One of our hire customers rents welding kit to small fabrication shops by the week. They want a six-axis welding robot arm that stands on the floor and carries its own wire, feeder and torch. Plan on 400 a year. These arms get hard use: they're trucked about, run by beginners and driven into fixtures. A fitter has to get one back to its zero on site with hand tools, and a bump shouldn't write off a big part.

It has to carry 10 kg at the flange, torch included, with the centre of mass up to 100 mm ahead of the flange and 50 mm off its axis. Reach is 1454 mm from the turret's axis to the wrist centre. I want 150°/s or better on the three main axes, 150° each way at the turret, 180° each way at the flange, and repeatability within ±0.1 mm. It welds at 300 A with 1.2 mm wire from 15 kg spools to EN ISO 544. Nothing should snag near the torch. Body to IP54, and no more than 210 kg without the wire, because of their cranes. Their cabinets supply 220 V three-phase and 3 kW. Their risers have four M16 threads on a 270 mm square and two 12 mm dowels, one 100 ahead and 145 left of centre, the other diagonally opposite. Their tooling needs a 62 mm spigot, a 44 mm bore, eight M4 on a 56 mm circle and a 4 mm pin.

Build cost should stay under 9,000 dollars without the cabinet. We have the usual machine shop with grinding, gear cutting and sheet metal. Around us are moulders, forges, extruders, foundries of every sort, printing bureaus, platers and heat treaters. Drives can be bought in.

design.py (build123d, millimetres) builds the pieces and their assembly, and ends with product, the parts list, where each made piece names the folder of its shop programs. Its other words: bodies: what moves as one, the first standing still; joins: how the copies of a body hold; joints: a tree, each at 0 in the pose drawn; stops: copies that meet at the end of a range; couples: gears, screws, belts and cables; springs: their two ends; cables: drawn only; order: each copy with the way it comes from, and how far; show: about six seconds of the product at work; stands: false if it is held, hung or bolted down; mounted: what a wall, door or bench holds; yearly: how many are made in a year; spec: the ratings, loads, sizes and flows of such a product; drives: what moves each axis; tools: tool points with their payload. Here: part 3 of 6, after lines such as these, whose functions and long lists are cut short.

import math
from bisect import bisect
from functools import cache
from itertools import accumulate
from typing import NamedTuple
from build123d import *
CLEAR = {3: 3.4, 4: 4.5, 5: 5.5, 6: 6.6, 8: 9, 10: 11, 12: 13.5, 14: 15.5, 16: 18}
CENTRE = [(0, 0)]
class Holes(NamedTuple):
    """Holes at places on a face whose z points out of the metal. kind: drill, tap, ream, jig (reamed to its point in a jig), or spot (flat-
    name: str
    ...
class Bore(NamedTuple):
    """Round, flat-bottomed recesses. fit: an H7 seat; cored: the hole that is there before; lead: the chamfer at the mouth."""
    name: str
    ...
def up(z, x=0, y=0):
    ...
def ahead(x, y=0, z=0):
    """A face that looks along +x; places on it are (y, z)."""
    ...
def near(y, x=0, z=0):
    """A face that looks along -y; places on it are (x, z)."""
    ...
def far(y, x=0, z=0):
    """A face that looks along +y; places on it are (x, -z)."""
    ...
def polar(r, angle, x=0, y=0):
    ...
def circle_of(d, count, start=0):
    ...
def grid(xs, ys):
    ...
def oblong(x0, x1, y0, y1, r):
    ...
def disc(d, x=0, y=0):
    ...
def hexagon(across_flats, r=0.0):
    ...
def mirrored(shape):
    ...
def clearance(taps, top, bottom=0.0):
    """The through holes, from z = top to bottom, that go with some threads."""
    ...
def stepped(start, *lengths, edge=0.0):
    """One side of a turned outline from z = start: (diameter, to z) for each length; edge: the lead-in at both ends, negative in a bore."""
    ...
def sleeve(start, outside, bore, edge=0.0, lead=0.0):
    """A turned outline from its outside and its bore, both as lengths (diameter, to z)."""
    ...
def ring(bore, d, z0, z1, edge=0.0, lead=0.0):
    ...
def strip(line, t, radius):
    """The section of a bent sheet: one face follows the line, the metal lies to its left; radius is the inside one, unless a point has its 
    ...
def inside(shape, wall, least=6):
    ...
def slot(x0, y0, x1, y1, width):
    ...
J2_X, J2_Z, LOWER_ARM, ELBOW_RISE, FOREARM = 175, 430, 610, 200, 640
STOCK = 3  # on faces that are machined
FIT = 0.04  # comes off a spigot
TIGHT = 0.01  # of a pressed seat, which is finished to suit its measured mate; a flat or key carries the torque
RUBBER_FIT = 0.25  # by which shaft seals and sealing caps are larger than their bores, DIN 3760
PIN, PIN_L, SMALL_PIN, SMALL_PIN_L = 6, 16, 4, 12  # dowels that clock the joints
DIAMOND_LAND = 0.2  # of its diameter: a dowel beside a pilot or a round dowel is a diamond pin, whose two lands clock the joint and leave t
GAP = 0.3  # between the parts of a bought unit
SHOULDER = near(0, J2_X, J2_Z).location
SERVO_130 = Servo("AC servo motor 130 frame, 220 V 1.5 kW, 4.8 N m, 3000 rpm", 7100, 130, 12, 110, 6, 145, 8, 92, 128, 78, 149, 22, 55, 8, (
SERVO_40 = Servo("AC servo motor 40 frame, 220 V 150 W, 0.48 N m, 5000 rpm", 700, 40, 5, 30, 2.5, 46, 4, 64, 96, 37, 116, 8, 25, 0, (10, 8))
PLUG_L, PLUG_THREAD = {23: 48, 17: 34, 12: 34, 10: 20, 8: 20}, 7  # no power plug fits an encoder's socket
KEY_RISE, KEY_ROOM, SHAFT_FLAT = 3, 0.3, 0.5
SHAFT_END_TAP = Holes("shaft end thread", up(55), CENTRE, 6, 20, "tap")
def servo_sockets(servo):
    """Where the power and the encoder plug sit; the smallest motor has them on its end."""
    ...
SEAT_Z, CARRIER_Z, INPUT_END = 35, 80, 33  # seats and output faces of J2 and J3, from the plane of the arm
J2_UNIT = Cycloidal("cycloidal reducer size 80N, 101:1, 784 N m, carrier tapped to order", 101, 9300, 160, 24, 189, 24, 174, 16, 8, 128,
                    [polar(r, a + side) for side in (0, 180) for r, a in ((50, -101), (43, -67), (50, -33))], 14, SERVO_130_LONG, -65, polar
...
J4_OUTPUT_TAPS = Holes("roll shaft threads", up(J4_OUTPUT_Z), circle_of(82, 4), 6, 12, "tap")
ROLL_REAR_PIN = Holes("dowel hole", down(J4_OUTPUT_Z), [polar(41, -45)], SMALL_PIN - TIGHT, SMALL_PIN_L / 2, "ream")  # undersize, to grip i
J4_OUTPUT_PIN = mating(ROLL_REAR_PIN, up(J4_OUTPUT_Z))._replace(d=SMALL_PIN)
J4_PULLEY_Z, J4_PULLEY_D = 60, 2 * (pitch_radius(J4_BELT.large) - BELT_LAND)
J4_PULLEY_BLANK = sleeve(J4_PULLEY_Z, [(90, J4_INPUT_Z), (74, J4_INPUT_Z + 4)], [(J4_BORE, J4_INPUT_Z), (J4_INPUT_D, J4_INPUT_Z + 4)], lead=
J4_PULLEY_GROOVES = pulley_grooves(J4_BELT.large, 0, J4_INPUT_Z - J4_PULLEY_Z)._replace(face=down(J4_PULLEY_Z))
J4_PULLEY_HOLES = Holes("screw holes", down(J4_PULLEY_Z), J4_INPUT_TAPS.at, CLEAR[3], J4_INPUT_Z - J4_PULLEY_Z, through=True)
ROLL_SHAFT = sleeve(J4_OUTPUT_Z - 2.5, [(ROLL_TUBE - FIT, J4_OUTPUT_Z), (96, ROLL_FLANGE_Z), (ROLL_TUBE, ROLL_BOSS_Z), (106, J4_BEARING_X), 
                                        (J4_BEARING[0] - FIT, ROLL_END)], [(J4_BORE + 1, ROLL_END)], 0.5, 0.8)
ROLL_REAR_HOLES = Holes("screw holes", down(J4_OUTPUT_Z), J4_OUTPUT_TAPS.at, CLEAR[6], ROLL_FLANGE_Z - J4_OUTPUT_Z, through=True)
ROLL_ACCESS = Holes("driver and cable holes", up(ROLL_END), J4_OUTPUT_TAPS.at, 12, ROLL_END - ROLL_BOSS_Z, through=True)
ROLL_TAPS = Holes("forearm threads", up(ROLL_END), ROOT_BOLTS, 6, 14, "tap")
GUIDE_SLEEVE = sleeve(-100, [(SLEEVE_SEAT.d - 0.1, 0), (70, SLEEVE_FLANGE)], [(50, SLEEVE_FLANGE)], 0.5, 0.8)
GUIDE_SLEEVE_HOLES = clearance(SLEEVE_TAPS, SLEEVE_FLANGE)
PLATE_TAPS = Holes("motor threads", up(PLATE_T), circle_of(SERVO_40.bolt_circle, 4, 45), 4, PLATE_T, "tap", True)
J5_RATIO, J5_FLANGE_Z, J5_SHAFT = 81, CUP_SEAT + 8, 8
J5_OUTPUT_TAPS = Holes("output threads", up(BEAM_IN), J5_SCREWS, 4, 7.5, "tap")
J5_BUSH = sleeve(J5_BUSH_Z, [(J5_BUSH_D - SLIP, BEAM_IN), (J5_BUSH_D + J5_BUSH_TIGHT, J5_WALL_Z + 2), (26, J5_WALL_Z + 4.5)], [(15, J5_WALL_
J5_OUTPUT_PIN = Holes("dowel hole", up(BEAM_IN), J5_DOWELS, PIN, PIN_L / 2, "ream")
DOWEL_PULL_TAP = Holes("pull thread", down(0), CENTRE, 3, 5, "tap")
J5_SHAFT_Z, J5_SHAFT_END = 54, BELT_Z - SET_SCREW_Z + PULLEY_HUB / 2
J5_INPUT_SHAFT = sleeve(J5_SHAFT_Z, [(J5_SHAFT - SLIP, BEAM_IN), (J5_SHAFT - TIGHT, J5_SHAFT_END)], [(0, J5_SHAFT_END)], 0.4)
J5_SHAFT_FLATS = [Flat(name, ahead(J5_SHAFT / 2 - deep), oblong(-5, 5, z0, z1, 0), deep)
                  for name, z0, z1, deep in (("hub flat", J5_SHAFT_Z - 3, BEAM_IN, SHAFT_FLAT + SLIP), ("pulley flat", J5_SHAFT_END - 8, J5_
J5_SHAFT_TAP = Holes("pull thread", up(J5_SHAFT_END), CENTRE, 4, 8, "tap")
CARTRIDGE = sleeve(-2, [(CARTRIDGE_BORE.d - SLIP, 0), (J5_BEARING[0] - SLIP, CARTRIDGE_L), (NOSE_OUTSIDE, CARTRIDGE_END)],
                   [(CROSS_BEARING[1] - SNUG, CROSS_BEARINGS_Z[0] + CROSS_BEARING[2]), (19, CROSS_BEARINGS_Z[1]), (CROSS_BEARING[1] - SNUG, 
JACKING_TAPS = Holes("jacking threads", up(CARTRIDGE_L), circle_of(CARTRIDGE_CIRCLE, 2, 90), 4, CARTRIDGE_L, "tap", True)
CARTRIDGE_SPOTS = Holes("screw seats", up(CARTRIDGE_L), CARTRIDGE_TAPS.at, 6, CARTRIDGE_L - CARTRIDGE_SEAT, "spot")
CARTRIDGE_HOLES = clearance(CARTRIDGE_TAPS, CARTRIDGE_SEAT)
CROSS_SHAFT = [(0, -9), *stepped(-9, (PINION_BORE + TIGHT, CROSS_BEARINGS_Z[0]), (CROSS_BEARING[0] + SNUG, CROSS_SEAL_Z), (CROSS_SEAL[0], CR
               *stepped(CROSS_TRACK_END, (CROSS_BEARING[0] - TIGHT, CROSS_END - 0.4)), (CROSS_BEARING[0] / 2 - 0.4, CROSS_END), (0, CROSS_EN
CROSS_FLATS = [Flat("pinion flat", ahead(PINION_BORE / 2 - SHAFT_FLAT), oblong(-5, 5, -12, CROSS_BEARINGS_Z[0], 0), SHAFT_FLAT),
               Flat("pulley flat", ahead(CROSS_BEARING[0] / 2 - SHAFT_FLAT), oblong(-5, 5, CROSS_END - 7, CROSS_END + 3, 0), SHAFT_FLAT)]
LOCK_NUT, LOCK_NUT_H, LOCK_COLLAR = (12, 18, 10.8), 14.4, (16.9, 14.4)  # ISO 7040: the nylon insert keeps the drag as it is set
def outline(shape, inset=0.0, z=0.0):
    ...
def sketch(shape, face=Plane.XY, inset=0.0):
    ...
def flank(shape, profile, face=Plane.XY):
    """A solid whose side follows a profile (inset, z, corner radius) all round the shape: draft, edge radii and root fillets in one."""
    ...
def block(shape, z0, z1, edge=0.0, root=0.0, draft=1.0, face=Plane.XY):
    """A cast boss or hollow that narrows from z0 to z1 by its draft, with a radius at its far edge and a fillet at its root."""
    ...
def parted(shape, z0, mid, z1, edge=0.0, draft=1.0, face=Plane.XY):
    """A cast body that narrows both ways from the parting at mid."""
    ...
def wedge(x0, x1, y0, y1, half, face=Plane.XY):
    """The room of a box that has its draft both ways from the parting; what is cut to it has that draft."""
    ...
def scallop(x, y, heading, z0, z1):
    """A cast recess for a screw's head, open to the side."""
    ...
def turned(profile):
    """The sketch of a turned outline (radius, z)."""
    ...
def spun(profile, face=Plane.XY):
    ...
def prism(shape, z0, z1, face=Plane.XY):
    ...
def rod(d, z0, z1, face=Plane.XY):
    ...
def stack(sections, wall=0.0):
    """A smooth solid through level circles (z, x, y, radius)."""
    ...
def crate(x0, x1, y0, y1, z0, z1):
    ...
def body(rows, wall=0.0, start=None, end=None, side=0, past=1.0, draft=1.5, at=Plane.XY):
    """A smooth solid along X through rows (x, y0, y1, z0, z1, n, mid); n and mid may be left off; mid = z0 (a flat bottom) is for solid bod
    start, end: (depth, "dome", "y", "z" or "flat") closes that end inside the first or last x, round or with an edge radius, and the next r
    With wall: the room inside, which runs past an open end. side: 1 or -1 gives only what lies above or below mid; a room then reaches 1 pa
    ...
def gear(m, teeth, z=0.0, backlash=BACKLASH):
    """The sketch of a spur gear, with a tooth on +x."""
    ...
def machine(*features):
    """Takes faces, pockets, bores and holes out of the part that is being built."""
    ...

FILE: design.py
@cache
def make_nut(d, across_flats, high):
    """Also the hexagon standoff."""
    with BuildPart() as nut:
        extrude(sketch(hexagon(across_flats)), amount=high)
        revolve(turned(ring(d, 1.16 * across_flats, 0, high, 0.08 * across_flats)), Axis.Z, mode=Mode.INTERSECT)
    return nut.part


@cache
def make_lock_nut():
    (d, _, high), (foot, top) = LOCK_NUT, LOCK_COLLAR
    with BuildPart() as nut:
        add(make_nut(*LOCK_NUT))
        revolve(turned([(d / 2, high), (foot / 2, high), (top / 2, LOCK_NUT_H), (d / 2, LOCK_NUT_H)]), Axis.Z)
    return nut.part


@cache
def make_ring(bore, d, high):
    """Washers, flat seals, dowels and sleeves."""
    with BuildPart() as washer:
        revolve(turned(ring(bore, d, 0, high, 0.4 * (not bore))), Axis.Z)
    return washer.part


@cache
def make_diamond_pin(d, length):
    """Its round half is pressed in; its head is relieved along x."""
    land, waist = DIAMOND_LAND * d / 2, d / 3
    with BuildPart() as pin:
        revolve(turned(sleeve(0, [(d + TIGHT, length / 2), (d - FIT, length)], [(0, length)], 0.4)), Axis.Z)
        with BuildSketch(up(length / 2)):
            Rectangle(2 * d, 2 * d)
            Polygon((waist, 0), (land, d / 2), (-land, d / 2), (-waist, 0), (-land, -d / 2), (land, -d / 2), align=None, mode=Mode.SUBTRACT)
        extrude(amount=length / 2, mode=Mode.SUBTRACT)
    return pin.part


def make_pull_dowel():
    with BuildPart() as pin:
        add(make_diamond_pin(PIN, PIN_L))
        machine(DOWEL_PULL_TAP)
    return pin.part


def make_port_plug():
    with BuildPart() as plug:
        revolve(turned(ring(0, TOMMY_PORT.d, -PORT_PLUG_L, 0, 0.8)), Axis.Z)
        extrude(sketch(hexagon(8)), amount=-5, mode=Mode.SUBTRACT)
    return plug.part


@cache
def make_clinch_nut():
    with BuildPart() as nut:
        revolve(turned(sleeve(-0.9, [(CLINCH_HOLE, 0), (6.3, 1.5)], [(3, 1.5)])), Axis.Z)
    return nut.part


@cache
def make_o_ring(mean, cord=O_CORD):
    with BuildPart() as o_ring:
        Torus(mean / 2, cord / 2)
    return o_ring.part


@cache
def make_bearing_ring(size, outer):
    bore, d, width = size
    race = bore + 0.325 * (d - bore)
    with BuildPart() as bearing:
        revolve(turned(ring(race + 0.4, d, 0, width, 0.3) if outer else ring(bore, race, 0, width, lead=0.3)), Axis.Z)
    return bearing.part


@cache
def make_seal(size):
    """Rotary shaft seal, its open side on z = 0."""
    (shaft, d, width), wall = size, 1.5
    r, lip = (d + RUBBER_FIT) / 2, shaft / 2
    with BuildPart() as seal:
        revolve(turned([(r - wall, 0), (r, 0), (r, width), (lip + 1, width), (lip - 0.1, 0.3 * width), (lip + 1, 0.5), (lip + 1 + wall, 0.5),
                        (lip + 1 + wall, width - wall), (r - wall, width - wall)]), Axis.Z)
    return seal.part


def make_grommet(hole, bore, panel, rim):
    with BuildPart() as grommet:
        revolve(turned(sleeve(-panel - 2, [(hole + 3, -panel), (hole, 0), (rim, 4)], [(bore, 4)], 1)), Axis.Z)
    return grommet.part


def make_elbow_grommet():
    """Split, with a hole that closes on each lead."""
    with BuildPart() as grommet:
        add(make_grommet(STRUT_OUTLET[2], 0, 7, 52))
        add([rod(d, -10, 5, up(0, x, -y)) for d, x, y, _ in STRUT_LEADS.values()], mode=Mode.SUBTRACT)
    return grommet.part


@cache
def make_plug(d):
    """Keyed circular plug with its coupling nut."""
    with BuildPart() as plug:
        revolve(turned([(d / 2, 0), (d / 2 + 2, 0), (d / 2 + 2, 0.4 * PLUG_L[d]), (d / 2, 0.4 * PLUG_L[d]), (d / 2, 0.75 * PLUG_L[d]), (0.33 * d, PLUG_L[d]),
                        (0, PLUG_L[d]), (0, PLUG_THREAD), (d / 2, PLUG_THREAD)]), Axis.Z)
    return plug.part


@cache
def make_connector_block():
    with BuildPart() as connectors:
        extrude(sketch(oblong(-10, 10, -42, 42, 4)), amount=BLOCK_FOOT)
        extrude(sketch(BLOCK), amount=BLOCK_H)
        for y in (-10, 10):  # three plugs side by side
            extrude(sketch(oblong(-22, 22, y - 0.5, y + 0.5, 0), up(BLOCK_H)), amount=-18, mode=Mode.SUBTRACT)
        machine(Holes("screw holes", up(BLOCK_FOOT), BLOCK_SCREWS, CLEAR[4], BLOCK_FOOT, through=True))
    return connectors.part


# ---------------------------------------------------------------- servos, reducers, belts
def servo_case(servo, z0, z1):
    """The sketch of a length of the housing, with room for the screws at its corners."""
    half, relief = servo.frame / 2, servo.bolt_circle / math.sqrt(8) - 0.75 * servo.bolt - 1.2
    with BuildSketch(up(z0)) as case:
        add(sketch(oblong(-half, half, -half, half, 1)))
        with PolarLocations(0, 4):
            add(sketch(oblong(relief, half + 9, relief, half + 9, servo.bolt)), mode=Mode.SUBTRACT)
            for k in range(-2, 3) if servo.key and z1 > -servo.stator_end else ():  # cooling ribs
                add(sketch(slot(half - 1.5, k * half / 4, half + 5, k * half / 4, 6)), mode=Mode.SUBTRACT)
        Circle(servo.shaft / 2 + GAP, mode=Mode.SUBTRACT)
    return case.sketch


def socket(face, d):
    foot = -8 if d > 10 else -2
    return spun(stepped(foot, (d + 4, 0), (d, PLUG_THREAD)) + [(0, PLUG_THREAD), (0, foot)], face)


@cache
def make_stator(servo):
    half = servo.frame / 2
    with BuildPart() as stator:
        extrude(sketch(oblong(-half, half, -half, half, servo.frame / 13)), amount=-servo.flange)
        revolve(turned(ring(0, servo.spigot - FIT, -1, servo.spigot_h, 0.4)), Axis.Z)
        extrude(servo_case(servo, -servo.stator_end, -servo.flange), amount=servo.stator_end - servo.flange)
        revolve(turned(sleeve(-servo.stator_end, [(servo.shaft + 2 * GAP, 10 - GAP - servo.stator_end), (half + 2 * GAP, GAP - servo.flange - 4), (servo.shaft + 2 * GAP, servo.spigot_h)],
                              [(0, servo.spigot_h)])), Axis.Z, mode=Mode.SUBTRACT)
        machine(Holes("flange holes", up(0), circle_of(servo.bolt_circle, 4, 45), CLEAR[servo.bolt], servo.flange, through=True))
    return stator.part


@cache
def make_rotor(servo):
    r, end = servo.shaft / 2, servo.shaft_l
    with BuildPart() as rotor:
        revolve(turned(sleeve(8 - servo.length, [(servo.shaft, 10 - servo.stator_end), (servo.frame / 2, -servo.flange - 4), (servo.shaft, end)], [(0, end)], 0.5)), Axis.Z)
        if servo.key:
            extrude(sketch(slot(0, 18, 0, end - 7, servo.key - FIT), ahead(0)), amount=r + KEY_RISE)
            machine(SHAFT_END_TAP)
        else:
            extrude(sketch(oblong(-r, r, 5, end + 1, 0), ahead(r - SHAFT_FLAT)), amount=1, mode=Mode.SUBTRACT)
    return rotor.part

@cache
def make_brake(servo):
    with BuildPart() as brake:
        extrude(servo_case(servo, -servo.brake_end, -servo.stator_end), amount=servo.brake_end - servo.stator_end)
        if servo is not SERVO_40:
            add(socket(servo_sockets(servo)[0], servo.plugs[0]))
    return brake.part


@cache
def make_encoder(servo):
    with BuildPart() as encoder:
        revolve(turned([(0, -servo.length), (servo.cap / 2 - 2, -servo.length), (servo.cap / 2, 2 - servo.length), (servo.cap / 2, -servo.brake_end),
                        (servo.shaft / 2 + GAP, -servo.brake_end), (servo.shaft / 2 + GAP, 7 - servo.length), (0, 7 - servo.length)]), Axis.Z)
        add([socket(face, d) for face, d in list(zip(servo_sockets(servo), servo.plugs))[servo is not SERVO_40:]])
    return encoder.part


def make_cycloidal_case(unit):
    with BuildPart() as case:
        groove = [(unit.pilot - FIT, PILOT_RING_Z - O_GROOVE / 2), (unit.pilot - 2 * O_DEPTH, PILOT_RING_Z + O_GROOVE / 2)]
        revolve(turned(sleeve(-unit.pilot_l, [*groove, (unit.pilot - FIT, 0), (unit.flange, unit.flange_t), (unit.pilot, 37)], [(unit.carrier + 2 * GAP, 37)], 1)), Axis.Z)
        machine(clearance(case_seat(up(0), unit, 0)[1], unit.flange_t), case_pin(unit))
    return case.part


def make_cycloidal_carrier(unit):
    face, shaft_end = CARRIER_Z - SEAT_Z, unit.motor_z + unit.servo.shaft_l
    with BuildPart() as carrier:
        revolve(turned(sleeve(1 - unit.pilot_l, [(unit.carrier - FIT, face)], [(unit.servo.shaft + 15, shaft_end + 6.5), (20 + 2 * GAP, face)], 0.5)), Axis.Z)
        machine(carrier_taps(unit), carrier_pin(unit), Holes("grease way", up(face), [unit.grease_way], 8, face + unit.pilot_l, through=True))
    return carrier.part


def keyway(shaft, key, z0, z1):
    return crate(0, shaft / 2 + KEY_RISE + KEY_ROOM, -key / 2, key / 2, z0, z1)


def make_input_gear(unit):
    shaft, end = unit.servo.shaft, unit.motor_z + unit.servo.shaft_l
    with BuildPart() as pinion:
        revolve(turned(sleeve(end - 43, [(shaft + 14, end + 5), (20, INPUT_END)], [(shaft, end), (CLEAR[6], INPUT_END)], 0.5, 0.5)), Axis.Z)
        add(keyway(shaft, unit.servo.key, end - 43, end - 1), mode=Mode.SUBTRACT)
    return pinion.part


@cache
def make_pulley(teeth, bore, recess=0):
    """Flanged pulley; the belt runs on z = 0, the hub lies below. recess: the bore under the teeth, if it is stepped."""
    d, face = 2 * (pitch_radius(teeth) - BELT_LAND), PULLEY_FACE / 2
    rim = face + PULLEY_FLANGE
    bores = [(bore, -rim), (recess, rim)] if recess else [(bore, rim)]
    with BuildPart() as pulley:
        revolve(turned(sleeve(-rim - PULLEY_HUB, [(bores[-1][0] + 10, -rim), (d + 4, -face), (d, face), (d + 4, rim)], bores, lead=0.3)), Axis.Z)
        machine(pulley_grooves(teeth, face, PULLEY_FACE), pulley_tap(bore, recess))
    return pulley.part


def make_belt(belt):
    """The motor's pulley turns about z, the driven one on +x."""
    r1, r2, span, (a, run, tooth) = pitch_radius(belt.small), pitch_radius(belt.large), belt_span(belt), belt_run(belt)

    def point(s, h):  # s along the pitch line, clockwise from the top of the motor's pulley; h outside it
        s %= belt.teeth * BELT_PITCH
        for x, r, normal, arc in ((0, r1, math.pi / 2 - a, 0), (span, r2, math.pi / 2 - a, math.pi - 2 * a), (span, r2, a - math.pi / 2, 0), (0, r1, a - math.pi / 2, math.pi + 2 * a)):
            if s <= (r * arc or run):
                return polar(r + h, math.degrees(normal - s / r), x) if arc else polar(s, math.degrees(normal) - 90, *polar(r + h, math.degrees(normal), x))
            s -= r * arc or run

    teeth = Wire.make_polygon([point(tooth + k * BELT_PITCH + u, -BELT_LAND - depth) for k in range(belt.teeth) for u, depth in BELT_TOOTH])
    with BuildPart() as loop:
        extrude(Face(outline([(0, 0, r1 + BELT_BACK), (span, 0, r2 + BELT_BACK)]), [teeth]), amount=BELT_WIDTH / 2, both=True)
    return loop.part


# ---------------------------------------------------------------- base
@cache
def base_shell():
    with BuildPart() as base:
        add(parted(oblong(FOOT_REAR, FOOT_HALF, -FOOT_HALF, FOOT_HALF, 24), -STOCK, SOLE_Z, FOOT_Z, edge=3))
        for relief in (disc(DRUM_D + 2), oblong(-FOOT_GAP, FOOT_GAP, -200, 200, 5), oblong(-250, 0, -BOX_NECK - 6, BOX_NECK + 6, 5), oblong(0, 250, -60, 60, 5)):  # leaves four feet
            add(block(relief, -STOCK - 1, SOLE_Z, draft=3), mode=Mode.SUBTRACT)
        add(block(disc(DRUM_D), FOOT_Z, DRUM_TOP, edge=2, root=1.5))
        add(block(BOX, SOLE_Z, BOX_TOP, edge=5))
        add(block(STOP_RIB, BOX_TOP, STOP_TOP, edge=2, root=3))
        add(block(disc(DRUM_D - 2 * BASE_WALL - 4), DRUM_TOP + 1, DECK_Z, edge=5, draft=1.5), mode=Mode.SUBTRACT)  # well of the J1 reducer
        add(block(disc(184), DECK_Z, DECK_Z + DECK_RING, edge=2, root=3))
    return base.part


@cache
def base_room():
    """The cable room under the deck and in the box, with the windows that lead into it."""
    with BuildPart() as room:
        add(block(BOX_ROOM, SOLE_Z, BOX_TOP - BASE_WALL, edge=4, draft=1.5))
        add(block(disc(DRUM_D - 2), DECK_Z - DECK_T, DRUM_TOP, draft=1.5), mode=Mode.SUBTRACT)
        add(block(disc(DRUM_D - 2 * BASE_WALL - 2), SOLE_Z, DECK_Z - DECK_T, edge=5, draft=1.5))
        add([block(oblong(STOP_PIN_AT[0] - 32, -140, -46, 46, 20), BOX_TOP, STOP_PIN_FOOT, edge=4),
             block(slot(*STOP_PIN_AT, -160, 0, 52), BOX_TOP, DECK_Z - DECK_T)], mode=Mode.SUBTRACT)  # boss of the stop pin
        add(block(slot(0, J1_GREASE_Y, 0, DRUM_D / 2, J1_INLET_RIB), DECK_Z - DECK_T + 2, J1_INLET_Z - 9.5, edge=4), mode=Mode.SUBTRACT)  # rib of the grease inlet
        add(block(disc(DECK_HOLE + 2), DECK_Z - DECK_T - 1, DECK_Z + DECK_RING, draft=2))
        add(block(BATTERY_WINDOW, -BASE_WALL - 5, 0, face=BATTERY_TOP))
        add(prism(CONNECTOR_WINDOW, -20, STOCK + 2, CONNECTOR_FACE))
    return room.part


def make_base():
    with BuildPart() as base:
        add(base_shell())
        add(base_room(), mode=Mode.SUBTRACT)
        machine(BASE_CLAMP_HOLES, J1_SEAT_HOLES, BASE_SOLE, ANCHOR_HOLES, ANCHOR_DOWELS, FLOOR_TAPS, BASE_EARTH_SPOT)
        machine(ANCHOR_SPOTS, J1_SEAT, J1_SEAT_PIN, STOP_SLOT, STOP_RELIEF, STOP_SOCKET, BASE_ZERO, BASE_EARTH_TAP, LID_SEAT, LID_TAPS, BASE_REAR, CONNECTOR_TAPS)
        machine(J1_GREASE_WAY, J1_GREASE_GROOVE, J1_INLET, J1_INLET_TAP)
    return base.part


def make_stop_pin():
    with BuildPart() as pin:
        revolve(turned(STOP_PIN), Axis.Z)
        machine(STOP_PIN_TAP)
    return pin.part


def holes_in_sheet(t, *sets):
    """Laser-cut holes: (diameter, places) for each set."""
    machine(*(Holes("holes", up(t), places, d, t, through=True) for d, places in sets))


def make_floor_plate():
    with BuildPart() as plate:
        extrude(sketch(FLOOR), amount=COVER_T)
        machine(FLOOR_HOLES)
        holes_in_sheet(COVER_T, (CLEAR[4], [(HARNESS_CLAMP_X + x, y) for x, y in HARNESS_CLAMP_TAPS.at]))
    return plate.part


def make_connector_plate():
    with BuildPart() as plate:
        extrude(sketch(CONNECTOR_PLATE), amount=CONNECTOR_T)
        for x in HAN_X:
            extrude(sketch(HAN_CUT, up(0, x, HAN_Y)), amount=CONNECTOR_T, mode=Mode.SUBTRACT)
        holes_in_sheet(CONNECTOR_T, (CLEAR[5], CONNECTOR_TAPS.at), (TERMINAL_STUD + 0.5, [WELD_INLET]), (NIPPLE_STUD + 0.5, GAS_INLETS))
        machine(HAN_TAPS, EARTH_TAP)
    return plate.part


@cache
def make_base_socket(power):
    """Size 10B bulkhead housing with two locking levers; the power insert has pins, the signal insert sockets."""
    with BuildPart() as housing:
        extrude(sketch(oblong(-21.5, 21.5, -46.5, 46.5, 4)), amount=4)
        extrude(sketch(oblong(-21.5, 21.5, -36.5, 36.5, 3)), amount=29)
        extrude(sketch(oblong(-17, 17, -31, 31, 2)), amount=-15)
        extrude(sketch(oblong(-18, 18, -33, 33, 2), up(29)), amount=-12, mode=Mode.SUBTRACT)
        for turn in (0, 180):
            for x in (-24, 21.5):
                add(Rot(Z=turn) * prism(HAN_LEVER, 0, 2.5, ahead(x)))
            add(Rot(Z=turn) * rod(7, -22, 22, ahead(0, 32, 43.5)))
        machine(Holes("screw holes", up(4), HAN_SCREWS, CLEAR[4], 4, through=True))
        if power:
            add([rod(4, 17, 26, up(0, *place)) for place in grid((-10, 0, 10), (-20, 0, 20))])
        else:
            machine(Holes("contacts", up(17), grid((-10, 0, 10), range(-24, 25, 16)), 3, 6, "spot"))
    return housing.part


def make_weld_terminal(boot=0):
    """Insulated feed-through for the welding current, straight or with a boot to the side."""
    with BuildPart() as terminal:
        revolve(turned(sleeve(-16, [(TERMINAL_STUD, 0), (TERMINAL_D, 24)], [(0, 24)], 1)), Axis.Z)
        if boot:
            extrude(sketch(disc(21), far(0, 0, 12)), amount=boot)
    return terminal.part


@cache
def make_gas_nipple():
    with BuildPart() as nipple:
        revolve(turned(sleeve(-13, [(NIPPLE_STUD, 18)], [(5, 18)], 1)), Axis.Z)
        extrude(sketch(hexagon(14)), amount=6)
    return nipple.part


@cache
def make_earth_lug():
    with BuildPart() as lug:
        extrude(sketch([(0, 0, 6), (0, -LUG_ARM, 2.8)]), amount=LUG_T)
        extrude(sketch(disc(5.5, 0, -LUG_ARM)), amount=13)
        holes_in_sheet(LUG_T, (6.4, CENTRE))
    return lug.part


def make_battery_lid():
    with BuildPart() as lid:
        extrude(sketch(BATTERY_LID), amount=COVER_T)
        holes_in_sheet(COVER_T, (CLEAR[4], LID_TAPS.at), (CLEAR[3], BOARD_SCREWS))
    return lid.part


def make_battery_board():
    with BuildPart() as board:
        extrude(sketch(BOARD), amount=BOARD_T)
        holes_in_sheet(BOARD_T, (3.2, BOARD_SCREWS), (2.65, [(x + dx, y) for x in CELLS_X for dx, y in HOLDER_PEGS]))
    return board.part


# ---------------------------------------------------------------- turret
def across(shape, y0, y1):
    """A side outline (x, z) carried from y0 to y1."""
    return prism(shape, -y1, -y0, near(0))


@cache
def turret_shell():
    with BuildPart() as turret:
        add(prism(TUB, SKIRT_Z - 4, TUB_RIM + 5) & parted(TUB_SIDE, -200, 0, 200, face=near(0)))
        add(stack(FLARE) & (parted(FLARE_RIM, -200, 0, WEB_NEAR, face=near(0)) + across(WEB, -WEB_NEAR, -WEB_FAR)))
        add(stack(HAUNCH) & crate(0, 300, TUB_NEAR + 2, -WEB_NEAR + 6, 100, 400))
        add(wedge(-300, 400, SKIRT_Z - 1, 600, 200, near(0)), mode=Mode.INTERSECT)
        add([block(oblong(-300, TAIL_X, 100, TAIL_Z, 7), side * 200, -side * 0.01, face=near(0)) for side in (1, -1)], mode=Mode.SUBTRACT)
        add(rod(228, 90, SKIRT_Z + 2) & wedge(-130, 130, J1_CASE_Z - STOCK - 2, 200, 120, near(0)))  # seat of the J1 case
        add(rod(318, 150, SKIRT_Z + 4) & wedge(-170, 170, LIP_Z, 200, 165, near(0)))  # lip over the drum
        add(rod(78, 114, 156, up(0, 0, J1_MOTOR_Y)))  # lobe round the pinion
        add(prism(TUB, TUB_RIM - 8, 300) & wedge(-240, TOP_FRONT + 4, 260, TOP_Z + STOCK + 3, 200, near(0)))
        add(block(inside(SIDE_COVER, -2.4), SIDE_FACE.origin.Y + WEB_NEAR, STOCK, face=SIDE_FACE))
        add(prism(ZERO_TAB, ZERO_TAB_Z[0], 200) & across(ZERO_TAB_SIDE, -20, 20))
        for x in SPOOL_PADS:
            add(block(slot(x, -SPOOL_BOLT_Z[0], x, -SPOOL_BOLT_Z[1], 28), -6, 0, face=SPOOL_FACE))
        add(turret_ear())
    return turret.part


@cache
def turret_ear():
    with BuildPart() as ear:
        add(parted(disc(EAR_D, J2_X, J2_Z), EAR_BACK - STOCK, 0, SEAT_Z + STOCK, edge=2, face=near(0)))
        add(parted(EAR, EAR_BACK + 2, 0, WEB_NEAR - 1, edge=6, face=near(0)))
        add(stack(FLARE) & parted(NOSE, EAR_BACK + 3, 0, WEB_NEAR, face=near(0)))
        add(parted(slot(*J2_ZERO_AT, *polar(84, J2_ZERO_ANGLE, J2_X, J2_Z), 28), -4, 0, WEB_NEAR, edge=2, face=near(0)))
        add([parted(J2_STOP, -4, 0, J2_STOP_TOP, edge=2, face=Plane(SHOULDER * Rot(Z=a))) for a in J2_STOP_ANGLES])
        add(block(disc(J2_UNIT.pilot - 2 * STOCK, J2_X, J2_Z), SEAT_Z + STOCK + 1, 0, edge=8, draft=2, face=near(0)), mode=Mode.SUBTRACT)  # grease room
        add(block(disc(60, J2_X, J2_Z), EAR_BACK - STOCK - 1, 0, draft=2, face=near(0)), mode=Mode.SUBTRACT)
    return ear.part


@cache
def turret_room():
    """The tub, the cable box behind the side cover and the hollow of the haunch."""
    plan = inside(TUB, TUB_WALL)
    with BuildPart() as room:
        add(flank(plan, [(5, TUB_FLOOR), (0, TUB_FLOOR, 5), (0, TUB_RIM)]) & across(inside(TUB_SIDE, 8), -200, 200))
        add(prism(plan, TUB_RIM - 20, 310) & crate(-300, TOP_FRONT - 12, -200, 200, 0, 400))
        add(prism(plan, 240, 310) & crate(-300, 60, -WEB_FAR, 200, 0, 400))
        add(stack(FLARE, 9) & crate(-40, 300, -WEB_FAR, 200, TUB_FLOOR, 409))
        add(stack(HAUNCH[:-1], 9) & crate(20, 300, TUB_NEAR + 12, -WEB_NEAR, TUB_FLOOR, 297))
        add(prism(inside(SIDE_COVER, 12), -20, STOCK, SIDE_FACE))
        add(across(WEB, -WEB_NEAR, -WEB_FAR), mode=Mode.SUBTRACT)
        add([turret_ear(), across(oblong(-300, TAIL_X + 8, 100, TAIL_Z + 9, 8), -200, 200)], mode=Mode.SUBTRACT)
        add(block(oblong(157, 200, -28, 28, 6), TUB_FLOOR - 5, TUB_FLOOR + 21, edge=3), mode=Mode.SUBTRACT)  # boss of the stop screws
        add([prism(oblong(-72, 72, -72, 80, 14), TUB_FLOOR - J1_MOTOR_Z - 1, -1, J1_MOTOR_FACE), prism(inside(J1_MOTOR_PAD.shape, 0.8), -2, STOCK, J1_MOTOR_FACE)], mode=Mode.SUBTRACT)
        add(block(disc(GLAND_COLLAR), TUB_FLOOR - 2, GLAND_TOP, edge=1), mode=Mode.SUBTRACT)
        add(spun([(0, 90), (88, 90), (88, 121), (82, 121), (81, GEAR_ROOM_Z - 4), (77, GEAR_ROOM_Z), (GLAND_SEAT.cored / 2, GEAR_ROOM_Z), (GLAND_SEAT.cored / 2, 190), (0, 190)]))  # gear room
        add(rod(60, 122, J1_MOTOR_Z + 10, up(0, 0, J1_MOTOR_Y)))
    return room.part


def make_turret():
    with BuildPart() as turret:
        add(turret_shell())
        add(turret_room(), mode=Mode.SUBTRACT)
        machine(DRAINS, J1_CASE_FLAT, J1_CASE_PILOT, J1_CASE_GROOVE, J1_CASE_TAPS, J1_CASE_PIN_HOLE, J1_ZERO, J1_SEAL_SEAT, GLAND_SEAT, J1_STOP_SPOTS, J1_STOP_TAPS, TURRET_BLOCK_TAPS)
        machine(J1_GREASE_TAPS, J1_MOTOR_PAD, *J1_MOTOR_SEAT, TOP_FLAT, TOP_TAPS)
        machine(J2_FLAT, *J2_CASE_SEAT, J2_ZERO, SIDE_FLAT, SIDE_TAPS, CONDUIT_NOTCH)
        machine(J2_MOTOR_PAD, *J2_MOTOR_SEAT, *J2_OUTLET, SPOOL_TAPS)
    return turret.part


def make_j1_case():
    with BuildPart() as case:
        revolve(turned(sleeve(60, [(J1_CASE_D, J1_FLANGE_Z), (222, J1_CASE_Z), (J1_CASE_D - FIT, J1_CASE_TOP)], [(J1_SEAT.d + 2 * GAP, J1_CASE_TOP)], 1)), Axis.Z)
        machine(clearance(J1_CASE_TAPS, J1_CASE_Z, J1_FLANGE_Z), J1_CASE_PIN)
    return case.part


def make_j1_carrier():
    with BuildPart() as carrier:
        revolve(turned(sleeve(DECK_Z, [(J1_SEAT.d - FIT, J1_CASE_TOP)], [(J1_SEAL[0] + FIT, 66), (68 + 2 * GAP, 80 + GAP), (J1_INPUT_PILOT + 2 * GAP, J1_CASE_TOP)], 1, 0.5)), Axis.Z)
        machine(J1_CARRIER_TAPS, J1_CARRIER_PIN, J1_TUBE_TAPS, TUBE_GROOVE, J1_GREASE_WAY._replace(face=up(J1_CASE_TOP), depth=J1_CASE_TOP - DECK_Z, through=True))
    return carrier.part


def make_j1_input():
    with BuildPart() as shaft:
        revolve(turned(sleeve(66 + GAP, [(68, 80), (J1_INPUT_PILOT, J1_CASE_TOP + 1), (84, J1_INPUT_Z), (J1_INPUT_PILOT - FIT, J1_INPUT_Z + 4)], [(47, J1_INPUT_Z + 4)], 0.5)), Axis.Z)
        machine(J1_INPUT_TAPS)
    return shaft.part


def bore_of(profile):
    """The hole through a turned outline that has one plain bore with its lead-ins."""
    return [(0, profile[-1][1]), (0, profile[-4][1]), *profile[-4:]]


def make_centre_gear():
    with BuildPart() as wheel:
        extrude(gear(GEAR_MODULE, CENTRE_TEETH), amount=CENTRE_GEAR_W)
        revolve(turned(bore_of(CENTRE_GEAR)), Axis.Z, mode=Mode.SUBTRACT)
        machine(CENTRE_GEAR_HOLES)
    return wheel.part


def make_j1_pinion():
    with BuildPart() as pinion:
        extrude(gear(GEAR_MODULE, PINION_TEETH), amount=PINION_W)
        extrude(sketch(disc(2 * PINION_TAP.face.origin.X), up(PINION_W)), amount=PINION_L - PINION_W)
        revolve(turned(bore_of(PINION)), Axis.Z, mode=Mode.SUBTRACT)
        add(keyway(SERVO_130.shaft, SERVO_130.key, 0, PINION_L), mode=Mode.SUBTRACT)
        machine(PINION_TAP)
    return pinion.part


def make_cable_tube():
    with BuildPart() as tube:
        revolve(turned(CABLE_TUBE), Axis.Z)
        machine(CABLE_TUBE_HOLES)
    return tube.part


def make_harness_sleeve():
    """Lines the cable tube and rounds its mouth; the harness twists freely in it."""
    mouth = DECK_Z + TUBE_L
    with BuildPart() as liner:
        revolve(turned(ring(LINER_BORE, TUBE_BORE + 0.1, DECK_Z - TUBE_FLANGE - 1, mouth + 1)), Axis.Z)
        with Locations((0, 0, mouth + 1.5)):
            Torus(LINER_BORE / 2 + 1.6, 1.5)
    return liner.part

def make_harness_gland():
    """Split rubber plug that closes on each line of the harness, and turns with the turret."""
    with BuildPart() as gland:
        revolve(turned(sleeve(GLAND_Z, [(GLAND_SEAT.d + 2 * RUBBER_FIT, GLAND_TOP), (GLAND_COLLAR - 2, GLAND_TOP + 3)], [(0, GLAND_TOP + 3)], 1)), Axis.Z)
        add([rod(d, GLAND_Z, GLAND_TOP + 3, up(0, x, y)) for d, x, y in HARNESS.values()], mode=Mode.SUBTRACT)
    return gland.part


def make_harness_clamp():
    """Grips the harness to the floor of the base, ahead of its slack loop."""
    with BuildPart() as clamp:
        extrude(sketch(HARNESS_CLAMP, up(SOLE_Z, HARNESS_CLAMP_X)), amount=2 * (HARNESS_CLAMP_Z - SOLE_Z))
        add([rod(HARNESS[name][0], -9, 9, ahead(HARNESS_CLAMP_X, y, HARNESS_CLAMP_Z)) for name, (y, *_) in HARNESS_LOOP.items()], mode=Mode.SUBTRACT)
        machine(HARNESS_CLAMP_TAPS)
    return clamp.part


def make_side_cover():
    with BuildPart() as cover:
        extrude(sketch(SIDE_COVER), amount=COVER_T)
        holes_in_sheet(COVER_T, (CLEAR[4], SIDE_TAPS.at), (GROMMET_HOLE, [GROMMET_AT]), (BLANK_HOLE, [BLANK_AT]))
    return cover.part


def make_conduit_grip():
    """Split rubber block in the turret's notch: its flanges pass the conduit's pull to the wall, and the side cover keeps it in."""
    with BuildPart() as grip:
        extrude(sketch(oblong(-NOTCH_WALL / 2 - 2, NOTCH_WALL / 2 + 2, -NOTCH_W / 2, NOTCH_W / 2, 0)), amount=-NOTCH_DEPTH)
        for x in (-NOTCH_WALL / 2 - 2, NOTCH_WALL / 2):
            extrude(sketch(oblong(x, x + 2, -NOTCH_W / 2 - 4, NOTCH_W / 2 + 4, 0)), amount=-8)
        extrude(sketch(disc(CONDUIT_D, 0, -NOTCH_DEPTH / 2), ahead(0)), amount=NOTCH_WALL, both=True, mode=Mode.SUBTRACT)
    return grip.part


def make_top_cover():
    with BuildPart() as cover:
        extrude(sketch(TOP_COVER), amount=COVER_T)
        holes_in_sheet(COVER_T, (CLEAR[4], TOP_TAPS.at))
    return cover.part


def make_buffer(d, high):
    """Polyurethane, 4 mm thick, on a steel core with a stud and a hexagon socket."""
    with BuildPart() as buffer:
        revolve(turned(sleeve(-BUFFER_STUD[1], [(BUFFER_STUD[0], 0), (d, high)], [(0, high)], 1)), Axis.Z)
        extrude(sketch(hexagon(10), up(high)), amount=-7, mode=Mode.SUBTRACT)
    return buffer.part


# ---------------------------------------------------------------- lower arm
def arm_window(shape):
    return flank(shape, [(5, WINDOW_FLOOR), (0, WINDOW_FLOOR, 5), (1.7, 190)])


@cache
def arm_shell():
    with BuildPart() as arm:
        add(body(ARM_ROWS, **ARM_ENDS))
        for (x, y, _), unit in zip(HUBS, (J2_UNIT, J3_UNIT)):
            add(block(disc(unit.carrier + 18, x, y), HUB_Z + 10, HUB_Z - 1))
        add(block(J2_LUG, ARM_PARTING, HUB_Z + 4, edge=2))
        add([block(disc(36, *J2_BUFFER_AT), HUB_Z + 8, J2_BUFFER_Z - 2), block(disc(20, *ARM_ZERO_AT), HUB_Z + 9, ARM_ZERO_Z, edge=2)])
        add(block(J3_LUG, HUB_Z + 10, J3_LUG_Z, edge=2))
        for x, y in CLAMPS:
            add(block(oblong(x - 9, x + 9, y - 28, y + 28, 4), 150, CLAMP_Z + 2, draft=2))
    return arm.part


@cache
def arm_room():
    """The cable way: two windows and the hollow between them."""
    with BuildPart() as room:
        add(body(ARM_ROWS[3:10], ARM_WALL, draft=1))
        add([arm_window(shape) for shape in WINDOWS])
        for x, y, r in HUBS:
            add(block(disc(2 * r + 2, x, y), 70, HUB_FLOOR, edge=2), mode=Mode.SUBTRACT)
        for x, y in SADDLE_TAPS.at:
            add(block(disc(20, x, y), 75, SADDLE_Z, edge=1.5, draft=2), mode=Mode.SUBTRACT)
    return room.part


def make_lower_arm():
    with BuildPart() as arm:
        add(arm_shell())
        add(arm_room(), mode=Mode.SUBTRACT)
        machine(GREASE_TAPS, *ARM_PILOTS, ARM_RELIEFS, *ARM_GROOVES, *ARM_BOLT_HOLES, *ARM_BOLT_SPOTS, ARM_CLAMP_HOLES, SADDLE_TAPS, LUG_END, *CLAMP_FLATS, CLAMP_TAPS)
        machine(*ARM_PINS, *ARM_ZEROS, J2_BUFFER_SEAT, J2_BUFFER_TAP)
    return arm.part


@cache
def make_conduit_bar():
    """Carries the conduit, which is tied to it."""
    with BuildPart() as bar:
        extrude(sketch(oblong(-9, 9, -SADDLE_SPAN / 2 - 7, SADDLE_SPAN / 2 + 7, 8)), amount=BAR_T)
        for y in (-TIE_X, TIE_X):
            extrude(sketch(oblong(-3, 3, y - 2.5, y + 2.5, 1)), amount=BAR_T, mode=Mode.SUBTRACT)
        holes_in_sheet(BAR_T, (CLEAR[6], grid((0,), (-SADDLE_SPAN / 2, SADDLE_SPAN / 2))))
    return bar.part


@cache
def make_cable_tie():
    loop = [(2.7 - TIE_X, 0.5, 0.5), (TIE_X - 2.7, 0.5, 0.5), (0, BAR_T + CONDUIT_D / 2, CONDUIT_D / 2)]
    with BuildPart() as tie:
        extrude(sketch(loop, ahead(0), -1.2), amount=TIE_W / 2, both=True)
        extrude(sketch(loop, ahead(0)), amount=TIE_W / 2, both=True, mode=Mode.SUBTRACT)
    return tie.part


@cache
def make_cable_saddle():
    with BuildPart() as saddle:
        extrude(sketch(strip(SADDLE_LINE, SADDLE_T, SADDLE_T), ahead(0)), amount=SADDLE_W / 2, both=True)
        holes_in_sheet(SADDLE_T, (CLEAR[5], grid((0,), (-CLAMP_SPAN / 2, CLAMP_SPAN / 2))))
    return saddle.part


# ---------------------------------------------------------------- elbow
@cache
def elbow_shell():
    front = BARREL_FRONT + STOCK + 1.5
    with BuildPart() as elbow:
        add(parted(STRUT, -STRUT_HALF, 0, STRUT_HALF, edge=7))
        add(parted(disc(151), -SEAT_Z - STOCK, 0, SEAT_Z + STOCK, edge=1.5))  # seats of the J3 reducer and motor
        add([parted(disc(30, x, y), -10, 0, SEAT_Z + STOCK - 0.5, edge=1.5) for x, y in STUDS])
        add(block(STRUT_PANEL, STRUT_HALF - 3, STRUT_HALF + 2, edge=1.5, draft=3))
        add(block(STRUT_LEDGE, STRUT_HALF, STRUT_HALF + 6, edge=2, draft=3))
        add(rod(BARREL_D, BARREL_REAR + 2, front + 1, ROLL_AXIS) & wedge(0, front, 100, 300, 80))
        add(block(inside(DOME, -1.3), 0, DOME_Z + STOCK))
        add(block(inside(SNOUT, -1.3), 0, DOME_Z + STOCK, face=SNOUT_FRAME) - block(oblong(0, BARREL_REAR, ELBOW_RISE - 79, 300, 3), 90, -1))
        add(prism(inside(BELT_CASE, -1), 70, 110, ROLL_AXIS) & wedge(BARREL_REAR - 5, BARREL_REAR + J4_PLATE + 4, ELBOW_RISE - 73.8, ELBOW_RISE + 73.8, 160))
        add([parted(oblong(x - 12, x + 12, 250, TOP_PAD_Y, 4), -TOP_PAD_HALF, 0, TOP_PAD_HALF, edge=2) for x in TOP_PADS])
        add(block(disc(J3_UNIT.pilot - 2 * STOCK), SEAT_Z + STOCK + 1, 0, edge=8, draft=2), mode=Mode.SUBTRACT)  # grease room
        add(block(disc(50), -SEAT_Z - STOCK - 1, 0, draft=2), mode=Mode.SUBTRACT)
    return elbow.part


@cache
def elbow_room():
    """The roll shaft's tunnel, the cable room under the dome and the hollow of the strut."""
    rear, front, seat = J4_CASE_D / 2 - STOCK, J4_BEARING[1] / 2 - STOCK, J4_BEARING_X
    with BuildPart() as room:
        add(block(inside(DOME, 11), DOME_Z + STOCK, 14, edge=8, draft=1.5))
        add([rod(132, 80, 136, ROLL_AXIS), rod(BARREL_D - 1, seat - 8, 260, ROLL_AXIS)], mode=Mode.SUBTRACT)
        add(spun([(0, 50), (rear, 50), (rear, 134), (60, 134), (65, 140), (65, seat - 12), (front, seat - 6), (front, 296), (0, 296)], ROLL_AXIS))
        add(parted(STRUT_ROOM, 7 - STRUT_HALF, 0, STRUT_HALF - 7, edge=6))
        add(block(disc(STRUT_OUTLET[2], *STRUT_OUTLET[:2]), 10 - STRUT_HALF, -STRUT_HALF))
    return room.part


def make_elbow():
    with BuildPart() as elbow:
        add(elbow_shell())
        add(elbow_room(), mode=Mode.SUBTRACT)
        machine(J3_FLAT, *J3_CASE_SEAT, STUD_SPOTS, ELBOW_CLAMP_HOLES, STUD_TAPS, J3_ZERO, *J3_OUTLET, DOME_FLAT, DOME_TAPS, J3_MOTOR_FLAT, *J3_MOTOR_SEAT, J4_MOTOR_SEAT)
        machine(FEEDER_FLAT, FEEDER_TAPS, J4_REAR_FLAT, J4_CASE_BORE, J4_CASE_TAPS, J4_CASE_PIN_HOLE, BELT_CASE_TAPS, SIGNAL_HOLE, *J4_MOTOR_SLOTS, J4_FRONT_FLAT, J4_BEARING_SEAT, J4_ZERO)
    return elbow.part


def over_the_slope(z):
    return Pos(0, ELBOW_RISE, z) * Rot(X=-DOME_SLOPE) * crate(0, 300, -5, 100, 0, 40)


@cache
def dome_shell():
    with BuildPart() as dome:
        add(flank(DOME, [(0, -STOCK), (0.3, 12, 20), (15, DOME_H, 22), (38, DOME_H)]))
        add(flank(SNOUT, [(0, -STOCK), (1, SNOUT_H, 16), (18, SNOUT_H)], SNOUT_FRAME))
        add(over_the_slope(DOME_H), mode=Mode.SUBTRACT)
        add([scallop(*place, way, DOME_SEAT_Z, DOME_H) for place, way in zip(DOME_SCREWS, DOME_SCALLOPS)], mode=Mode.SUBTRACT)
    return dome.part


@cache
def dome_room():
    t = DOME_WALL
    with BuildPart() as room:
        add(flank(DOME, [(t, -STOCK), (t + 0.3, 11.5, 16), (t + 14, DOME_H - t, 18), (38, DOME_H - t)]))
        add(flank(SNOUT, [(t, -STOCK), (t + 1, SNOUT_H - t, 12), (18, SNOUT_H - t)], SNOUT_FRAME))
        add(over_the_slope(DOME_H - t), mode=Mode.SUBTRACT)
        add([block(disc(19, *place), DOME_H, -STOCK - 1) for place in DOME_SCREWS], mode=Mode.SUBTRACT)
        add(block(DOME_LEDGE, -STOCK - 1, t, edge=1), mode=Mode.SUBTRACT)
        add([block(disc(12, *place), -DOME_H, 0, face=DOME_BLOCK) for place in BLOCK_SCREWS], mode=Mode.SUBTRACT)
    return room.part


def dome_mouth():
    return rod(MOUTH_D, -6, MOUTH_L + 6, SNOUT_MOUTH)


def make_dome():
    with BuildPart() as dome:
        add(dome_shell())
        add([dome_room(), dome_mouth()], mode=Mode.SUBTRACT)
        machine(DOME_RIM, DOME_HOLES, DOME_BLOCK_TAPS, DOME_SPOTS)
    return dome.part


@cache
def belt_case_shell():
    with BuildPart() as case:
        add(flank(mirrored(BELT_CASE), [(0, -STOCK), (0.4, 20, 20), (9, BELT_CASE_H, 6), (15, BELT_CASE_H)]))
        add(block(oblong(-9, 44, -74.2, -62, 3), -STOCK, 22, edge=2, draft=1.2))  # pad of the signal sockets
        add([scallop(*place, way, BELT_CASE_SEAT_Z, BELT_CASE_H + 1) for place, way in zip(BELT_CASE_SPOTS.at, BELT_CASE_SCALLOPS)], mode=Mode.SUBTRACT)
    return case.part


@cache
def belt_case_room():
    t = BELT_CASE_WALL
    with BuildPart() as room:
        add(flank(mirrored(BELT_CASE), [(t, -STOCK), (t + 0.4, 19, 16), (t + 7.3, BELT_CASE_H - t, 3), (17, BELT_CASE_H - t)]))
        add([block(disc(13, *place), BELT_CASE_H, -STOCK - 1) + block(disc(19, *place), BELT_CASE_H, BELT_CASE_SEAT_Z - 2) for place in BELT_CASE_SPOTS.at], mode=Mode.SUBTRACT)
    return room.part


def make_belt_case():
    with BuildPart() as case:
        add(belt_case_shell())
        add(belt_case_room(), mode=Mode.SUBTRACT)
        machine(BELT_CASE_RIM, BELT_CASE_HOLES, BELT_CASE_SPOTS, SLEEVE_SEAT, SLEEVE_TAPS, SOCKET_TAPS)
    return case.part


# ---------------------------------------------------------------- forearm
def tunnel(grow=0.0):
    """Where the torch cable runs: under the motor room, then between the beams."""
    way = rod(2 * (TUNNEL_R + grow), ROOT_PLATE - 20 * bool(grow), CROTCH_X + 30 + grow, ahead(0)) & wedge(200, 500, -100, TUNNEL_ROOF + grow + 0.5, 100)
    return way + prism(inside(FORK, -grow), -120, 120, far(0))


@cache
def forearm_shell():
    out = BEAM_OUT + STOCK
    with BuildPart() as pockets:
        add([block(inside(BEAM, 8), side * (out + 1), -side * 0.01, draft=1) for side in (1, -1)])
        add([tunnel(FORE_WALL), wedge(200, ROOT_PLATE + 1, -100, 120, BEAM_IN)], mode=Mode.SUBTRACT)
        add([parted(disc(13.5, *place), -out - 2, 0, out + 2) for place in COVER_SCREWS], mode=Mode.SUBTRACT)
        for x in BULKHEADS:
            add(parted(oblong(x - 7, x + 7, 48, 110, 5), -PLATE_Z - STOCK, 0, PLATE_Z + STOCK), mode=Mode.SUBTRACT)
        add(parted(disc(J5_BEARING[1] + 16, FOREARM), -J5_WALL_Z - 4, 0, J5_WALL_Z + 4, edge=2), mode=Mode.SUBTRACT)
    with BuildPart() as forearm:
        add(parted(BEAM, -out, 0, out))
        add(rod(BARREL_D, ROOT_X - 6, 272, ahead(0)) & wedge(ROOT_X - STOCK - 1.5, 271, -90, 90, 80))
        add(body(ROOT_ROWS))
        add([parted(disc(18, *place), -60, 0, 60, edge=3) for place in FORE_BOSSES])
        add(parted(ZERO_MARK, -82, 0, 82))
        add(pockets.part, mode=Mode.SUBTRACT)
    return forearm.part


@cache
def forearm_room():
    with BuildPart() as room:
        add([tunnel(), rod(56, ROOT_X - 40, ROOT_PLATE + 1, ahead(0))])
        add(rod(J5_PAD_D, BEAM_IN - STOCK, BEAM_OUT, up(0, FOREARM)), mode=Mode.SUBTRACT)
    return room.part


def make_forearm():
    with BuildPart() as forearm:
        add(forearm_shell())
        add(forearm_room(), mode=Mode.SUBTRACT)
        machine(*NEAR_BEAM, J5_HEAD_SEAT, J5_SCREW_HOLES, J5_DOWEL_HOLES, J5_ZERO, *FAR_BEAM, J5_BEARING_SEAT, J5_SHOULDER, J5_OUTPUT_SEAT, J5_BUSH_HOLE)
        machine(ROOT_FLAT, ROOT_PILOT, ROOT_HOLES, ROOT_CABLE_HOLE, ROOT_PIN_HOLE, ROOT_ZERO)
    return forearm.part


@cache
def cover_shell():
    with BuildPart() as cover:
        add(body(COVER_ROWS, side=1, start=(15, "flat"), end=(55, "z"), draft=2))
        add([scallop(*place, way, COVER_SEAT_Z, COVER_H + 1) for place, way in zip(COVER_SCREWS, COVER_SCALLOPS)], mode=Mode.SUBTRACT)
    return cover.part


@cache
def cover_room():
    with BuildPart() as room:
        add(body(COVER_ROWS, COVER_WALL, side=1, start=(20, "flat"), end=(55, "z"), draft=2))
        add([block(disc(18.5, *place), COVER_H, -STOCK - 2) for place in COVER_SCREWS], mode=Mode.SUBTRACT)
        add([block(land, COVER_H, -STOCK - 2) for land in COVER_LANDS], mode=Mode.SUBTRACT)
    return room.part


@cache
def make_near_cover():
    with BuildPart() as cover:
        add(cover_shell())
        add(cover_room(), mode=Mode.SUBTRACT)
        machine(COVER_RIM, COVER_HOLES, COVER_SPOTS)
    return cover.part


def make_far_cover():
    with BuildPart() as cover:
        add(make_near_cover())
        mirror(about=Plane.XZ, mode=Mode.REPLACE)
    return cover.part

# ---------------------------------------------------------------- wrist
@cache
def wrist_shell():
    with BuildPart() as wrist:
        add(block(inside(HEAD, -0.8), HEAD_FRONT + 5, HEAD_REAR - 1, edge=8, draft=0.2, face=ahead(0)) & wedge(HEAD_REAR - 0.5, HEAD_FRONT + STOCK + 1, -66.5, 60.5, 65, near(0)))
        add(rod(76, MOUTH_X - 2, HEAD_REAR + 3, ahead(0)) & wedge(MOUTH_X, 60, -45, 45, 45, near(0)))
        add(flank(disc(CUP_D), [(4, CUP_IN - 0.5), (0, CUP_IN - 0.5, 4), (0, CUP_SEAT + 5)]) & wedge(-55, 55, CUP_IN, CUP_SEAT + STOCK + 1, 55, near(0)))
        add(parted(oblong(20, 54, CUP_IN + 2, CUP_SEAT + 2, 2), -34, 0, 34, face=near(0)))
        add(parted(oblong(-EAR_R - 2, 55, EAR_OUT - STOCK - 0.5, EAR_IN, 5), -EAR_R, 0, EAR_R, edge=4, face=near(0)))
    return wrist.part


@cache
def wrist_room():
    with BuildPart() as room:
        add(spun([(0, MOUTH_X - 9), (22, MOUTH_X - 9), (22, J6_GEAR_X + 2), (39.5, J6_GEAR_X + 2), (39.5, 105), (0, 105)], ahead(0)))
        add([block(disc(68), 80, 29.5, edge=3, draft=0.5), rod(30, -55, SIDE_BEARINGS_X[0] - STOCK, ahead(0, 0, SIDE_SHAFT_Z))])
    return room.part


def make_wrist():
    with BuildPart() as wrist:
        add(wrist_shell())
        add(wrist_room(), mode=Mode.SUBTRACT)
        machine(HEAD_FLAT, HEAD_FLUTES, *HEAD_BORES, SIDE_SHAFT_HOLE, CAP_TAPS, *BEVEL_BORES, *CUP_BORES, CUP_TAPS, EAR_FLAT, CARTRIDGE_BORE, CARTRIDGE_TAPS)
        machine(J6_ZERO, WRIST_ZERO, *WRIST_OUTLET, WRIST_INLET, TOMMY_PORT, ECCENTRIC_TAP)
    return wrist.part


def make_j4_case():
    with BuildPart() as case:
        revolve(turned(sleeve(J4_FLANGE_Z, [(130, BARREL_REAR), (J4_CASE_D - FIT, 132)], [(J4_INPUT_D + 2 * GAP, 110 - GAP), (100 + 2 * GAP, 132)], 0.5)), Axis.Z)
        machine(clearance(J4_CASE_TAPS, BARREL_REAR, J4_FLANGE_Z), J4_CASE_PIN._replace(kind="spot"))
    return case.part


def make_j4_output():
    with BuildPart() as output:
        revolve(turned(sleeve(110, [(100, J4_OUTPUT_Z)], [(J4_INPUT_D + 2 * GAP, 128 + GAP), (J4_BORE + 1, J4_OUTPUT_Z - 3), (ROLL_TUBE, J4_OUTPUT_Z)], 0.5, 0.5)), Axis.Z)
        machine(J4_OUTPUT_TAPS, J4_OUTPUT_PIN)
    return output.part


def make_j4_input():
    with BuildPart() as shaft:
        revolve(turned(ring(J4_BORE, J4_INPUT_D - FIT, J4_INPUT_Z, 128, 0.5)), Axis.Z)
        machine(J4_INPUT_TAPS)
    return shaft.part


def make_j4_pulley():
    with BuildPart() as pulley:
        revolve(turned(J4_PULLEY_BLANK), Axis.Z)
        extrude(sketch(disc(J4_PULLEY_D), up(J4_PULLEY_Z)), amount=20, mode=Mode.INTERSECT)
        machine(J4_PULLEY_GROOVES, J4_PULLEY_HOLES)
    return pulley.part


def make_roll_shaft():
    with BuildPart() as shaft:
        revolve(turned(ROLL_SHAFT), Axis.Z)
        machine(ROLL_REAR_HOLES, ROLL_REAR_PIN, ROLL_ACCESS, ROLL_TAPS, ROOT_PIN)
    return shaft.part


def make_guide_sleeve():
    with BuildPart() as guide:
        revolve(turned(GUIDE_SLEEVE), Axis.Z)
        machine(GUIDE_SLEEVE_HOLES)
    return guide.part


@cache
def make_signal_socket():
    with BuildPart() as connector:
        revolve(turned(sleeve(-8, [(SOCKET_TAPS.d, 0), (11, 12)], [(0, 5), (7, 12)], 0.5)), Axis.Z)
        extrude(sketch(hexagon(12)), amount=4)
    return connector.part


@cache
def make_motor_plate():
    """Its slots set the belt's tension."""
    with BuildPart() as plate:
        extrude(sketch(PLATE), amount=PLATE_T)
        for x, y in PLATE_SCREWS:
            extrude(sketch(slot(x - 1, y, x + 1, y, CLEAR[4])), amount=PLATE_T, mode=Mode.SUBTRACT)
        holes_in_sheet(PLATE_T, (SERVO_40.spigot + 0.2, CENTRE))
        machine(PLATE_TAPS)
    return plate.part


def make_j5_case():
    with BuildPart() as case:
        revolve(turned(sleeve(CUP_SEAT - 25.5, [(74 - FIT, CUP_SEAT), (95, J5_FLANGE_Z)], [(0, 30), (30 + 2 * GAP, 47 - GAP), (62 + 2 * GAP, J5_FLANGE_Z)], 0.5)), Axis.Z)
        machine(clearance(CUP_TAPS, J5_FLANGE_Z, CUP_SEAT))
    return case.part


def make_j5_output():
    with BuildPart() as output:
        revolve(turned(ring(14 + 2 * GAP, 62, 47, BEAM_IN, 0.5)), Axis.Z)
        machine(J5_OUTPUT_TAPS, J5_OUTPUT_PIN, Bore("pilot", up(BEAM_IN), CENTRE, J5_BUSH_D, BEAM_IN - J5_BUSH_Z, lead=0.3))
    return output.part


def make_j5_bush():
    """Centres the reducer's output in the cheek; a puller takes it under its collar."""
    with BuildPart() as bush:
        revolve(turned(J5_BUSH), Axis.Z)
    return bush.part


def d_bore(d, z0, z1):
    return rod(d, z0, z1) & crate(-d, d / 2 - SHAFT_FLAT, -d, d, z0, z1)


def make_j5_input():
    with BuildPart() as hub:
        revolve(turned(sleeve(30 + GAP, [(30, 47 - GAP), (14, BEAM_IN - 0.5)], [(0, BEAM_IN - 0.5)], 0.4)), Axis.Z)
        add(d_bore(J5_SHAFT, J5_SHAFT_Z, BEAM_IN), mode=Mode.SUBTRACT)
    return hub.part


def make_j5_shaft():
    with BuildPart() as shaft:
        revolve(turned(J5_INPUT_SHAFT), Axis.Z)
        machine(*J5_SHAFT_FLATS, J5_SHAFT_TAP)
    return shaft.part


def make_cartridge():
    """The wrist's far pivot; it carries the cross shaft of J6."""
    with BuildPart() as cartridge:
        revolve(turned(CARTRIDGE), Axis.Z)
        machine(CARTRIDGE_SPOTS, CARTRIDGE_HOLES, JACKING_TAPS)
    return cartridge.part


def make_cross_shaft():
    with BuildPart() as shaft:
        revolve(turned(CROSS_SHAFT), Axis.Z)
        machine(*CROSS_FLATS)
    return shaft.part
